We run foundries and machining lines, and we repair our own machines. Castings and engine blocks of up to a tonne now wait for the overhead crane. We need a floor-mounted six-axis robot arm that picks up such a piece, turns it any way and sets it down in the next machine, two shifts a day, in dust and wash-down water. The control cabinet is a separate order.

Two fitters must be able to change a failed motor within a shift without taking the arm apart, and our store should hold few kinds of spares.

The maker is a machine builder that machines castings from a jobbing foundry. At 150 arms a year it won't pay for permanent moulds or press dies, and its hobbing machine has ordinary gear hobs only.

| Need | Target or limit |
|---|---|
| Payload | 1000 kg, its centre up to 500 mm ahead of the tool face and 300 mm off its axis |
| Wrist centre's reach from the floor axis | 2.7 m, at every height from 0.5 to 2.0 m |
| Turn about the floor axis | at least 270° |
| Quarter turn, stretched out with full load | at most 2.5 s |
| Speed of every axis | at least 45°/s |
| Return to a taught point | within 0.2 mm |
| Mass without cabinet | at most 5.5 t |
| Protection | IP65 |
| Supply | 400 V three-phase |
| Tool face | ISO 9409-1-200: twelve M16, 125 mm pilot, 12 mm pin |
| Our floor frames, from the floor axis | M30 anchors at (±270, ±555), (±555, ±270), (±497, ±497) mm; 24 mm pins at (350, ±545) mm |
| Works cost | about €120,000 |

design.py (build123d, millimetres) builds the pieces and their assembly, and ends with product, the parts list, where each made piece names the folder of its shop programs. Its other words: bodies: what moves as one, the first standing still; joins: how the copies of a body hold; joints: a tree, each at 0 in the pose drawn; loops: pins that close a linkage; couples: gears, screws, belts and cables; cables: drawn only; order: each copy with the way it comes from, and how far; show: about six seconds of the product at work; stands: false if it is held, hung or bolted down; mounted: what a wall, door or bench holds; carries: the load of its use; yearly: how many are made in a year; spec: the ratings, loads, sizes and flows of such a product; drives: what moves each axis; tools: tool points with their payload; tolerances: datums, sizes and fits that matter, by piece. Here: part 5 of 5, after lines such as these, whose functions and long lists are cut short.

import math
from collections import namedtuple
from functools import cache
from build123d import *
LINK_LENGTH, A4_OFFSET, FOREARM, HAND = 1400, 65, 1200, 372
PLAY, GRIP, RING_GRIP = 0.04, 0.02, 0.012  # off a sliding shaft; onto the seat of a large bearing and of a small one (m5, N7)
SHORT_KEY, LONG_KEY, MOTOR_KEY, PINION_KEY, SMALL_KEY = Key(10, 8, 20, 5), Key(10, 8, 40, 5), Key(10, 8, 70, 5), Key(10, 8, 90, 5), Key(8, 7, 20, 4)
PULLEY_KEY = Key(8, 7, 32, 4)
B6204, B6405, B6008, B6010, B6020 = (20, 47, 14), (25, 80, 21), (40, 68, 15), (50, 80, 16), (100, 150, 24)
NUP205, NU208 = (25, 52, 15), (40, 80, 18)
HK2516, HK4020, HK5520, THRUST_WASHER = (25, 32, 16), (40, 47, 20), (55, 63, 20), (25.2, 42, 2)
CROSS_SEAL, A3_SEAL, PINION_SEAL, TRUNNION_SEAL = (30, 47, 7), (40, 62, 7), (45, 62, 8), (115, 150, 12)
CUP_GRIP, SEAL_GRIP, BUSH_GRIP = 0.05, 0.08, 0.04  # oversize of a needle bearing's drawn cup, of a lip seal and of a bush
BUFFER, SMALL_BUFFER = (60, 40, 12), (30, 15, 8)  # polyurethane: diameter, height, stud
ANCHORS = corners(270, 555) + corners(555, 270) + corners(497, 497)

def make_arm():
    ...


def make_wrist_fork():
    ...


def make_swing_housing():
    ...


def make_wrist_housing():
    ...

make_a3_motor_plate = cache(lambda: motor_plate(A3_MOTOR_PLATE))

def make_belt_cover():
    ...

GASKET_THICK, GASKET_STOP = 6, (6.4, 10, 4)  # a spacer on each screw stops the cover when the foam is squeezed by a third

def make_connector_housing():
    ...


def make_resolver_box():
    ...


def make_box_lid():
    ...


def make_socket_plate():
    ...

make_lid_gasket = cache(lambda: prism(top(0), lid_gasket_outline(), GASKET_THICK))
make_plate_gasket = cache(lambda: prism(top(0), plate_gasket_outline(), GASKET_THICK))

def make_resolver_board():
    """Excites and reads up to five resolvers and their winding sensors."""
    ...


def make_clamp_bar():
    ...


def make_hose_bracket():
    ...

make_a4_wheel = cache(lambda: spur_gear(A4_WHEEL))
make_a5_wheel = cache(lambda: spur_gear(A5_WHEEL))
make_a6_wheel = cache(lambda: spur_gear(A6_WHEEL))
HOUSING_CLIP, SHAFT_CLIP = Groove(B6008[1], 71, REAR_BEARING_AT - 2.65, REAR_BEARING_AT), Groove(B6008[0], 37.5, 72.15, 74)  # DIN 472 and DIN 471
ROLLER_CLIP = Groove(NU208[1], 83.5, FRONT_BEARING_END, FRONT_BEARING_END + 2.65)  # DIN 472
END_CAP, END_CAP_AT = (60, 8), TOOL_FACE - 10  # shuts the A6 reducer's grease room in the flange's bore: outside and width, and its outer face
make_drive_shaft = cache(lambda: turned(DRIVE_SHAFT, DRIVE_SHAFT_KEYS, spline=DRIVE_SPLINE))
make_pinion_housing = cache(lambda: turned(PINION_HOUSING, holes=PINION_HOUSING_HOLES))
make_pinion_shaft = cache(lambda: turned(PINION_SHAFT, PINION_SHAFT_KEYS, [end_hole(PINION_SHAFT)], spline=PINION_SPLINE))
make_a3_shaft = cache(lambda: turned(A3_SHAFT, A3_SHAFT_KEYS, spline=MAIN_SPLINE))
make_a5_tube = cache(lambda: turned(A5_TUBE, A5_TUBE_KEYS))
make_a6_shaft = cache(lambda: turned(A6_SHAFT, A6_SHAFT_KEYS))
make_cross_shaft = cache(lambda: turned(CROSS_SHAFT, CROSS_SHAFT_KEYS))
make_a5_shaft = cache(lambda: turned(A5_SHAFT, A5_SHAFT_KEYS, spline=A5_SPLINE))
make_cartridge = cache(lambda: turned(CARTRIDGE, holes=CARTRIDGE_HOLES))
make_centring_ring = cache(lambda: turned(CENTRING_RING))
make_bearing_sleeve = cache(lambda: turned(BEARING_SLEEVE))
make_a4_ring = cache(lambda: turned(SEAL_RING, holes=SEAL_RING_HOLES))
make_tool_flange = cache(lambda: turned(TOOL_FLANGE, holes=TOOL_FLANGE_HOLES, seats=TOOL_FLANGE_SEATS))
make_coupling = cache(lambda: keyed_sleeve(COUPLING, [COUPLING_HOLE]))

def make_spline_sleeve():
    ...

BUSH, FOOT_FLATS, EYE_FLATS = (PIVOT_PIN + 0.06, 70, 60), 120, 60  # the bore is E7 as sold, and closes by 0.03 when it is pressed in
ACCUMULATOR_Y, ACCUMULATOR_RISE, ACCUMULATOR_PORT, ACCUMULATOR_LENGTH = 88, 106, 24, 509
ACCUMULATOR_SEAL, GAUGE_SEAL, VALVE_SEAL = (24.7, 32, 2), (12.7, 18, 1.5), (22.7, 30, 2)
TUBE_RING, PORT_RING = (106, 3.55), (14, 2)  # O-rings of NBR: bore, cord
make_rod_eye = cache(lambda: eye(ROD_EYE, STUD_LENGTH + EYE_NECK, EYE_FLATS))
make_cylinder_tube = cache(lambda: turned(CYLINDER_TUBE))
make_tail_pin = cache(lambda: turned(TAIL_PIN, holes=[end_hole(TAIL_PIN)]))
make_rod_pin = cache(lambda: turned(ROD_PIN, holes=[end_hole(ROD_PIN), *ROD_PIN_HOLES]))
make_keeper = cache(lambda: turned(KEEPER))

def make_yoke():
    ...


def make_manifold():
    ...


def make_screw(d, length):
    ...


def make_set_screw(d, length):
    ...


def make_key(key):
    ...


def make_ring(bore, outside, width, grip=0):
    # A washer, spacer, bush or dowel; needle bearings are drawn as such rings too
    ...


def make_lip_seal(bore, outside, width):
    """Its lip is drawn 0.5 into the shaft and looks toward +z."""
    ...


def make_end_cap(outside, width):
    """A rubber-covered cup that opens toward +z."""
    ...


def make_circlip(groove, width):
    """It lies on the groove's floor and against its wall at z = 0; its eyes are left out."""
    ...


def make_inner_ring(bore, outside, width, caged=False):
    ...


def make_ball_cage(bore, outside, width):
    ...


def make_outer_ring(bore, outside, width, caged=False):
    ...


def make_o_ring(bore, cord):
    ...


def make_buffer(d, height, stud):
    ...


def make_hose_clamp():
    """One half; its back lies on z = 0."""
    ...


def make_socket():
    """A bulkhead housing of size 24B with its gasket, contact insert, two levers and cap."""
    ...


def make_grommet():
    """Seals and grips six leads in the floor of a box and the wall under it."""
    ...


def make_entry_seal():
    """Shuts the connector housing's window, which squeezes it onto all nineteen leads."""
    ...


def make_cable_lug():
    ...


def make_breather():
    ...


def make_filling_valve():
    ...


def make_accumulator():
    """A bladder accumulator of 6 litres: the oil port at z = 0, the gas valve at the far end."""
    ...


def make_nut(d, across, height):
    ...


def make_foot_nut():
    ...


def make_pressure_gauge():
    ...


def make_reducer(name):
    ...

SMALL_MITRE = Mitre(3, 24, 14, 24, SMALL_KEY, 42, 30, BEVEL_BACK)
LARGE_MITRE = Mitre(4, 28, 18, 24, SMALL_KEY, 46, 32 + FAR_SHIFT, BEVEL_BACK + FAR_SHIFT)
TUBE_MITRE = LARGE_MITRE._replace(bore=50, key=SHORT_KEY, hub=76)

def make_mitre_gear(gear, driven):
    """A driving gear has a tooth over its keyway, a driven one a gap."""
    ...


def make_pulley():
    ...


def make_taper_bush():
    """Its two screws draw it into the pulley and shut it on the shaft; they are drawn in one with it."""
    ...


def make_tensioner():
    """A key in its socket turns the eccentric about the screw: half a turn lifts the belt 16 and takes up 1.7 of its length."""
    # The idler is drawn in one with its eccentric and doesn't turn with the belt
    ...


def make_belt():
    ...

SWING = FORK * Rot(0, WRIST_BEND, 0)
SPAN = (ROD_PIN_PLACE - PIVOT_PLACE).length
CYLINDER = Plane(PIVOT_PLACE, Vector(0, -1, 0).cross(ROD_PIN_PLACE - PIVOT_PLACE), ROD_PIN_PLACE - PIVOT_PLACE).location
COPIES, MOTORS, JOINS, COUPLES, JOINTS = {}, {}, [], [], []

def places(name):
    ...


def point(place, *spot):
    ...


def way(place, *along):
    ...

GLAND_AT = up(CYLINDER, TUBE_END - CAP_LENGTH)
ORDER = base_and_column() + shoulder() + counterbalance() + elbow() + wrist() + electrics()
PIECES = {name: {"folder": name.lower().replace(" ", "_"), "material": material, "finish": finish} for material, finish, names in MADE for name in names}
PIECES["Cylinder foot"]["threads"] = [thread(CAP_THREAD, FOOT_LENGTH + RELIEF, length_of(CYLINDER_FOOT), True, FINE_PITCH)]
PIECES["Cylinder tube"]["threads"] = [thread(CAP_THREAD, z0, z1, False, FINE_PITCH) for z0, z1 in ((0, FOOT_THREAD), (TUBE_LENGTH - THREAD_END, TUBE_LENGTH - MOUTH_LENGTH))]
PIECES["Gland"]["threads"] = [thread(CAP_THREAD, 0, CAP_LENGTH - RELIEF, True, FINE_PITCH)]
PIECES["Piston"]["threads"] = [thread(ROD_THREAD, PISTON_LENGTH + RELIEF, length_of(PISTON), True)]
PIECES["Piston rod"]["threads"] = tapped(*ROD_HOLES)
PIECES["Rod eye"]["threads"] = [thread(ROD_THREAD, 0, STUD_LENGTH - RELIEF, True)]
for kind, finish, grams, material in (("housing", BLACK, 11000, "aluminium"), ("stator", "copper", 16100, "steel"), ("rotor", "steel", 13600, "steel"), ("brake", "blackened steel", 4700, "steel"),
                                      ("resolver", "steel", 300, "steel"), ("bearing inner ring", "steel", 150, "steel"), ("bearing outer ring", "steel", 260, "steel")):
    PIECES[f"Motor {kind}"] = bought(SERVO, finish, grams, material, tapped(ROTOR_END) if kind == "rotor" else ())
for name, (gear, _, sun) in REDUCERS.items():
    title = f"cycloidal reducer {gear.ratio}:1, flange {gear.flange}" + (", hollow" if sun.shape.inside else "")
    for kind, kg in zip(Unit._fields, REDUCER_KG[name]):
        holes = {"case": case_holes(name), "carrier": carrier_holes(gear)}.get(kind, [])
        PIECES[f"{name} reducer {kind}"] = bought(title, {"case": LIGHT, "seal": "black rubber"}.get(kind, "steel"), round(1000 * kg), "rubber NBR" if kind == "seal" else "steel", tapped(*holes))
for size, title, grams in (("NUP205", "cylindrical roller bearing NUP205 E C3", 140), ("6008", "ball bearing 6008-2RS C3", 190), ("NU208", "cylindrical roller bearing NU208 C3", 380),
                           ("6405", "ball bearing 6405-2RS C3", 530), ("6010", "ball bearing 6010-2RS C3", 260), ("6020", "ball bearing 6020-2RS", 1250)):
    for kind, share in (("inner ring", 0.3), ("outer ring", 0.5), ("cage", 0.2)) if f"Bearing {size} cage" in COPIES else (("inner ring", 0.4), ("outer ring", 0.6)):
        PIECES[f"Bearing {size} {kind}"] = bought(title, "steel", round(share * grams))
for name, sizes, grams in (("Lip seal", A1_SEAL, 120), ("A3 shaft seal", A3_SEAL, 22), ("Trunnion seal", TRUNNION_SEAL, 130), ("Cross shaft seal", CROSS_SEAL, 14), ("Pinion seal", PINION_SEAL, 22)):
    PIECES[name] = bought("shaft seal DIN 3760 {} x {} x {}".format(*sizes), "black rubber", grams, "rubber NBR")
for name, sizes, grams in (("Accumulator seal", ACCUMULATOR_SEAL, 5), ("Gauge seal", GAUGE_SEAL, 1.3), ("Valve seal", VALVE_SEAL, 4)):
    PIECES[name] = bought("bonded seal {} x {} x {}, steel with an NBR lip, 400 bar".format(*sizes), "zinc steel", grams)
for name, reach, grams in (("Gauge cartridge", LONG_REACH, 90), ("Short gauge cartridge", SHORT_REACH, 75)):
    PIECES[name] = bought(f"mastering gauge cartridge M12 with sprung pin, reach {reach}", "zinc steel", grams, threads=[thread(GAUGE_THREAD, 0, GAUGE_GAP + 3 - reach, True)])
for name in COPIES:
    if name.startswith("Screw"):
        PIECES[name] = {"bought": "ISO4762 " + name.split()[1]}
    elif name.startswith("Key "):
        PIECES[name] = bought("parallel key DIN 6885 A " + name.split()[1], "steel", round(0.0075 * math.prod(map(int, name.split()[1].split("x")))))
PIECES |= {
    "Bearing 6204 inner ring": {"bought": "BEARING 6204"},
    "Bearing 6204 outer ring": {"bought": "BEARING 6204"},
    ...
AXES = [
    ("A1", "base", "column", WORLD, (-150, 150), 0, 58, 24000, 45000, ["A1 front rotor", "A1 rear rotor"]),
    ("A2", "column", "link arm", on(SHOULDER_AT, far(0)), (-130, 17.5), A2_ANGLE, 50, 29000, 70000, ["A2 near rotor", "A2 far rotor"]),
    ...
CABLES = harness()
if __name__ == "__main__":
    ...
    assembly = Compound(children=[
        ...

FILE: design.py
        *[place * make_ring(*BUSH, BUSH_GRIP) for place in places("Bush")],  # Bush
        *[place * make_cylinder_tube() for place in places("Cylinder tube")],  # Cylinder tube
        *[place * make_foot_nut() for place in places("Foot nut")],  # Foot nut
        *[place * make_rod_eye() for place in places("Rod eye")],  # Rod eye
        *[place * make_o_ring(*PORT_RING) for place in places("Port seal")],  # Port seal
        *[place * make_manifold() for place in places("Manifold")],  # Manifold
        *[place * make_ring(*ACCUMULATOR_SEAL) for place in places("Accumulator seal")],  # Accumulator seal
        *[place * make_accumulator() for place in places("Accumulator")],  # Accumulator
        *[place * make_yoke() for place in places("Yoke")],  # Yoke
        *[place * make_nut(ACCUMULATOR_PORT, 36, 12) for place in places("Lock nut")],  # Lock nut
        *[place * make_ring(*GAUGE_SEAL) for place in places("Gauge seal")],  # Gauge seal
        *[place * make_pressure_gauge() for place in places("Pressure gauge")],  # Pressure gauge
        *[place * make_ring(*VALVE_SEAL) for place in places("Valve seal")],  # Valve seal
        *[place * make_filling_valve() for place in places("Filling valve")],  # Filling valve
        *[place * make_breather() for place in places("Breather")],  # Breather
        *[place * make_tail_pin() for place in places("Tail pin")],  # Tail pin
        *[place * make_keeper() for place in places("Keeper")],  # Keeper
        *[place * make_rod_pin() for place in places("Rod pin")],  # Rod pin
        *[place * make_set_screw(12, 40) for place in places("Lock screw")],  # Lock screw
        *[place * make_arm() for place in places("Arm")],  # Arm
        *[place * make_lip_seal(*A3_SEAL) for place in places("A3 shaft seal")],  # A3 shaft seal
        *[place * make_a3_shaft() for place in places("A3 shaft")],  # A3 shaft
        *[place * make_inner_ring(*B6008, caged=True) for place in places("Bearing 6008 inner ring")],  # Bearing 6008 inner ring
        *[place * make_outer_ring(*B6008, caged=True) for place in places("Bearing 6008 outer ring")],  # Bearing 6008 outer ring
        *[place * make_ball_cage(*B6008) for place in places("Bearing 6008 cage")],  # Bearing 6008 cage
        *[place * make_ring(0, 12, 40, RING_GRIP) for place in places("Dowel")],  # Dowel
        *[place * make_a3_motor_plate() for place in places("A3 motor plate")],  # A3 motor plate
        *[place * make_wrist_fork() for place in places("Wrist fork")],  # Wrist fork
        *[place * make_swing_housing() for place in places("Swing housing")],  # Swing housing
        *[place * make_reducer("A6").case for place in places("A6 reducer case")],  # A6 reducer case
        *[place * make_reducer("A6").carrier for place in places("A6 reducer carrier")],  # A6 reducer carrier
        *[place * make_reducer("A6").input for place in places("A6 reducer input")],  # A6 reducer input
        *[place * make_reducer("A6").seal for place in places("A6 reducer seal")],  # A6 reducer seal
        *[place * make_reducer("A6").bearing for place in places("A6 reducer bearing")],  # A6 reducer bearing
        *[place * make_reducer("A6").disc for place in places("A6 reducer disc")],  # A6 reducer disc
        *[place * make_inner_ring(*NUP205, caged=True) for place in places("Bearing NUP205 inner ring")],  # Bearing NUP205 inner ring
        *[place * make_outer_ring(*NUP205, caged=True) for place in places("Bearing NUP205 outer ring")],  # Bearing NUP205 outer ring
        *[place * make_ball_cage(*NUP205) for place in places("Bearing NUP205 cage")],  # Bearing NUP205 cage
        *[place * make_inner_ring(*B6405, caged=True) for place in places("Bearing 6405 inner ring")],  # Bearing 6405 inner ring
        *[place * make_outer_ring(*B6405, caged=True) for place in places("Bearing 6405 outer ring")],  # Bearing 6405 outer ring
        *[place * make_ball_cage(*B6405) for place in places("Bearing 6405 cage")],  # Bearing 6405 cage
        *[place * make_tool_flange() for place in places("Tool flange")],  # Tool flange
        *[place * make_end_cap(*END_CAP) for place in places("End cap")],  # End cap
        *[place * make_mitre_gear(SMALL_MITRE, True) for place in places("Driven mitre")],  # Driven mitre
        *[place * make_reducer("A5").case for place in places("A5 reducer case")],  # A5 reducer case
        *[place * make_reducer("A5").carrier for place in places("A5 reducer carrier")],  # A5 reducer carrier
        *[place * make_reducer("A5").input for place in places("A5 reducer input")],  # A5 reducer input
        *[place * make_reducer("A5").seal for place in places("A5 reducer seal")],  # A5 reducer seal
        *[place * make_reducer("A5").bearing for place in places("A5 reducer bearing")],  # A5 reducer bearing
        *[place * make_reducer("A5").disc for place in places("A5 reducer disc")],  # A5 reducer disc
        *[place * make_inner_ring(*B6020) for place in places("Bearing 6020 inner ring")],  # Bearing 6020 inner ring
        *[place * make_outer_ring(*B6020) for place in places("Bearing 6020 outer ring")],  # Bearing 6020 outer ring
        *[place * make_lip_seal(*TRUNNION_SEAL) for place in places("Trunnion seal")],  # Trunnion seal
        *[place * make_buffer(*SMALL_BUFFER) for place in places("Small buffer")],  # Small buffer
        *[place * make_tensioner() for place in places("Tensioner")],  # Tensioner
        *[place * make_a5_shaft() for place in places("A5 shaft")],  # A5 shaft
        *[place * make_centring_ring() for place in places("Centring ring")],  # Centring ring
        *[place * make_pulley() for place in places("Pulley")],  # Pulley
        *[place * make_taper_bush() for place in places("Taper bush")],  # Taper bush
        *[place * make_lip_seal(*CROSS_SEAL) for place in places("Cross shaft seal")],  # Cross shaft seal
        *[place * make_reducer("A4").case for place in places("A4 reducer case")],  # A4 reducer case
        *[place * make_reducer("A4").carrier for place in places("A4 reducer carrier")],  # A4 reducer carrier
        *[place * make_reducer("A4").input for place in places("A4 reducer input")],  # A4 reducer input
        *[place * make_reducer("A4").seal for place in places("A4 reducer seal")],  # A4 reducer seal
        *[place * make_reducer("A4").bearing for place in places("A4 reducer bearing")],  # A4 reducer bearing
        *[place * make_reducer("A4").disc for place in places("A4 reducer disc")],  # A4 reducer disc
        *[place * make_bearing_sleeve() for place in places("Bearing sleeve")],  # Bearing sleeve
        *[place * make_a4_ring() for place in places("A4 ring")],  # A4 ring
        *[place * make_a4_wheel() for place in places("A4 wheel")],  # A4 wheel
        *[place * make_ring(*HK5520, CUP_GRIP) for place in places("Needle bearing HK5520")],  # Needle bearing HK5520
        *[place * make_a5_tube() for place in places("A5 tube")],  # A5 tube
        *[place * make_ring(*HK2516, CUP_GRIP) for place in places("Needle bearing HK2516")],  # Needle bearing HK2516
        *[place * make_inner_ring(*B6010) for place in places("Bearing 6010 inner ring")],  # Bearing 6010 inner ring
        *[place * make_outer_ring(*B6010) for place in places("Bearing 6010 outer ring")],  # Bearing 6010 outer ring
        *[place * make_mitre_gear(TUBE_MITRE, False) for place in places("Tube mitre")],  # Tube mitre
        *[place * make_a5_wheel() for place in places("A5 wheel")],  # A5 wheel
        *[place * make_a6_shaft() for place in places("A6 shaft")],  # A6 shaft
        *[place * make_mitre_gear(SMALL_MITRE, False) for place in places("Driving mitre")],  # Driving mitre
        *[place * make_ring(*THRUST_WASHER) for place in places("Thrust washer")],  # Thrust washer
        *[place * make_a6_wheel() for place in places("A6 wheel")],  # A6 wheel
        *[place * make_cartridge() for place in places("Cartridge")],  # Cartridge
        *[place * make_cross_shaft() for place in places("Cross shaft")],  # Cross shaft
        *[place * make_belt() for place in places("Belt")],  # Belt
        *[place * make_mitre_gear(LARGE_MITRE, True) for place in places("Large mitre")],  # Large mitre
        *[place * make_belt_cover() for place in places("Belt cover")],  # Belt cover
        *[place * make_wrist_housing() for place in places("Wrist housing")],  # Wrist housing
        *[place * make_pinion_shaft() for place in places("Pinion shaft")],  # Pinion shaft
        *[place * make_pinion_housing() for place in places("Pinion housing")],  # Pinion housing
        *[place * make_lip_seal(*PINION_SEAL) for place in places("Pinion seal")],  # Pinion seal
        *[place * make_inner_ring(*NU208, caged=True) for place in places("Bearing NU208 inner ring")],  # Bearing NU208 inner ring
        *[place * make_outer_ring(*NU208, caged=True) for place in places("Bearing NU208 outer ring")],  # Bearing NU208 outer ring
        *[place * make_ball_cage(*NU208) for place in places("Bearing NU208 cage")],  # Bearing NU208 cage
        *[place * make_circlip(HOUSING_CLIP, 5.5) for place in places("Housing circlip")],  # Housing circlip
        *[place * make_circlip(ROLLER_CLIP, 7) for place in places("Roller circlip")],  # Roller circlip
        *[place * make_circlip(SHAFT_CLIP, 4.4) for place in places("Shaft circlip")],  # Shaft circlip
        *[place * make_inner_ring(*B6204) for place in places("Bearing 6204 inner ring")],  # Bearing 6204 inner ring
        *[place * make_outer_ring(*B6204) for place in places("Bearing 6204 outer ring")],  # Bearing 6204 outer ring
        *[place * make_drive_shaft() for place in places("Drive shaft")],  # Drive shaft
        *[place * make_coupling() for place in places("Coupling")],  # Coupling
        *[place * make_spline_sleeve() for place in places("Spline sleeve")],  # Spline sleeve
        *[place * make_set_screw(8, 10) for place in places("Set screw")],  # Set screw
        *[place * make_connector_housing() for place in places("Connector housing")],  # Connector housing
        *[place * make_entry_seal() for place in places("Entry seal")],  # Entry seal
        *[place * make_cable_lug() for place in places("Cable lug")],  # Cable lug
        *[place * make_resolver_box() for place in places("Resolver box")],  # Resolver box
        *[place * make_grommet() for place in places("Grommet")],  # Grommet
        *[place * make_resolver_board() for place in places("Resolver board")],  # Resolver board
        *[place * make_ring(*GASKET_STOP) for place in places("Gasket stop")],  # Gasket stop
        *[place * make_lid_gasket() for place in places("Lid gasket")],  # Lid gasket
        *[place * make_box_lid() for place in places("Box lid")],  # Box lid
        *[place * make_plate_gasket() for place in places("Plate gasket")],  # Plate gasket
        *[place * make_socket_plate() for place in places("Socket plate")],  # Socket plate
        *[place * make_socket() for place in places("Socket")],  # Socket
        *[place * make_clamp_bar() for place in places("Clamp bar")],  # Clamp bar
        *[place * make_hose_bracket() for place in places("Hose bracket")],  # Hose bracket
        *[place * make_hose_clamp() for place in places("Hose clamp")],  # Hose clamp
        *[place * make_key(SMALL_KEY) for place in places("Key 8x7x20")],  # Key 8x7x20
        *[place * make_key(PULLEY_KEY) for place in places("Key 8x7x32")],  # Key 8x7x32
        *[place * make_key(SHORT_KEY) for place in places("Key 10x8x20")],  # Key 10x8x20
        *[place * make_key(LONG_KEY) for place in places("Key 10x8x40")],  # Key 10x8x40
        *[place * make_key(PINION_KEY) for place in places("Key 10x8x90")],  # Key 10x8x90
        *[place * make_screw(3, 8) for place in places("Screw M3x8")],  # Screw M3x8
        *[place * make_screw(4, 10) for place in places("Screw M4x10")],  # Screw M4x10
        *[place * make_screw(6, 16) for place in places("Screw M6x16")],  # Screw M6x16
        *[place * make_screw(6, 20) for place in places("Screw M6x20")],  # Screw M6x20
        *[place * make_screw(6, 100) for place in places("Screw M6x100")],  # Screw M6x100
        *[place * make_screw(8, 20) for place in places("Screw M8x20")],  # Screw M8x20
        *[place * make_screw(8, 25) for place in places("Screw M8x25")],  # Screw M8x25
        *[place * make_screw(8, 30) for place in places("Screw M8x30")],  # Screw M8x30
        *[place * make_screw(8, 50) for place in places("Screw M8x50")],  # Screw M8x50
        *[place * make_screw(10, 20) for place in places("Screw M10x20")],  # Screw M10x20
        *[place * make_screw(10, 25) for place in places("Screw M10x25")],  # Screw M10x25
        *[place * make_screw(10, 50) for place in places("Screw M10x50")],  # Screw M10x50
        *[place * make_screw(10, 110) for place in places("Screw M10x110")],  # Screw M10x110
        *[place * make_screw(10, 160) for place in places("Screw M10x160")],  # Screw M10x160
        *[place * make_screw(12, 30) for place in places("Screw M12x30")],  # Screw M12x30
        *[place * make_screw(12, 35) for place in places("Screw M12x35")],  # Screw M12x35
        *[place * make_screw(12, 40) for place in places("Screw M12x40")],  # Screw M12x40
        *[place * make_screw(12, 45) for place in places("Screw M12x45")],  # Screw M12x45
        *[place * make_screw(12, 50) for place in places("Screw M12x50")],  # Screw M12x50
        *[place * make_screw(16, 50) for place in places("Screw M16x50")],  # Screw M16x50
        *[place * make_screw(16, 70) for place in places("Screw M16x70")],  # Screw M16x70
        *[place * make_screw(16, 160) for place in places("Screw M16x160")],  # Screw M16x160
        *[place * make_screw(16, 180) for place in places("Screw M16x180")],  # Screw M16x180
        *[place * make_screw(20, 80) for place in places("Screw M20x80")],  # Screw M20x80
        *[place * make_screw(20, 160) for place in places("Screw M20x160")],  # Screw M20x160
    ])

product = {
    "name": "KR 1000 titan",
    "yearly": 150,
    "pieces": PIECES,
    "bodies": {body: [f"{name}-{k + 1}" for name, copies in COPIES.items() for k, (owner, _) in enumerate(copies) if owner == body]
               for body in dict.fromkeys(owner for copies in COPIES.values() for owner, _ in copies)},
    "joins": JOINS,  # glue: retaining compound in a round seat
    "joints": [
        # The ranges are the controller's. Buffers stand beyond both ends of A1, A2, A3 and A5
        *({"name": name, "type": "hinge", "on": fixed, "moves": moving, "at": point(place, 0, 0, 0), "axis": way(place), "range": [end - pose for end in ends]} for name, fixed, moving, place, ends, pose, *_ in AXES),
        {"name": "cylinder", "type": "hinge", "on": "column", "moves": "cylinder", "at": point(CYLINDER, 0, 0, 0), "axis": [0, 1, 0]},
        {"name": "rod", "type": "slide", "on": "cylinder", "moves": "rod", "at": point(GLAND_AT, 0, 0, 0), "axis": way(CYLINDER), "range": [-12, 530]},
        *JOINTS,
    ],
    "loops": [{"between": ["rod", "link arm"], "at": point(CYLINDER, 0, 0, SPAN), "axis": [0, 1, 0]}],
    "couples": COUPLES,
    # A1, A2 and A3 have two motors each: "by" names the first, and the torques are those of both; the A6 motor also turns a little with A5
    "drives": [{"joint": name, "by": [MOTORS[rotors[0]][2][k] for k in (1, 4)], "rated": rated, "peak": peak, "speed": speed, "brake": True, **({"with": "A4"} if name in ("A5", "A6") else {})}
               for name, *_, speed, rated, peak, rotors in AXES],
    "tools": [{"on": "Tool flange-1", "at": point(SWING, HAND, 0, 0), "payload_kg": 1000}],
    # Supply rails, all from the cabinet through the six sockets on the base:
    #   0 to 400 V three-phase, 32 A rated and 80 A peak a motor: one servo drive each, by the 100 A contacts of sockets 1 to 5 (two motors a socket)
    #   and a 4 x 10 mm2 motor lead for 90 C with its earth core, which bears 33 A where five share the hose and 34 A where nine share the cable tube
    #   24 V, 1.4 A a brake: the cabinet's brake outputs, by two more cores of each motor lead
    #   24 V, 0.5 A: socket 6 and a data lead to each resolver board, which makes 12, 5 and 3.3 V from it
    # The cabinet fuses each rail, and each board has a 500 mA fuse and a reverse diode. A 10 mm2 earth lead joins socket 1 to its own screw in the base.
    # Each resolver and winding sensor has an eight-core lead to its own input: the lower four motors to board 1, the upper five to board 2.
    # The fifth input of board 1 reads the counterbalance's pressure switch in place of a winding sensor; when it opens, the controller stops the arm.
    # The two-channel stop circuit lies in the cabinet: it takes the torque off all nine drives and drops the brakes.
    "cables": CABLES,
    "order": ORDER,
    "show": [
        {"move": {"A1": -60, "A2": 55, "A3": -10, "A5": 15}, "seconds": 1.5},
        {"move": {"A2": 20, "A3": -25, "A6": 180}, "seconds": 1.2},
        {"move": {"A1": 95, "A4": 90, "A5": -70}, "seconds": 2.7},
        {"move": {"A1": 0, "A2": 0, "A3": 0, "A4": 0, "A5": 0, "A6": 0}, "seconds": 2.5},
    ],
    # The two dowel holes are reamed through plate and arm, lined up and screwed together; the pair then stays together
    "tolerances": {"together": [["Arm", "A3 motor plate"]]},
    "stands": False,
    "mounted": ["Base-1", *(f"Anchor bolt-{k + 1}" for k in range(len(ANCHORS)))],
    "carries": [{"on": ["Tool flange-1"], "newtons": 9810}],
    "spec": {"grams": 4700000, "volts": 400, "ip": 65, "mates": [["Tool flange-1", "PCD 200"]], "loads": [{"in": "Cylinder tube-1", "bar": 250}]},
}
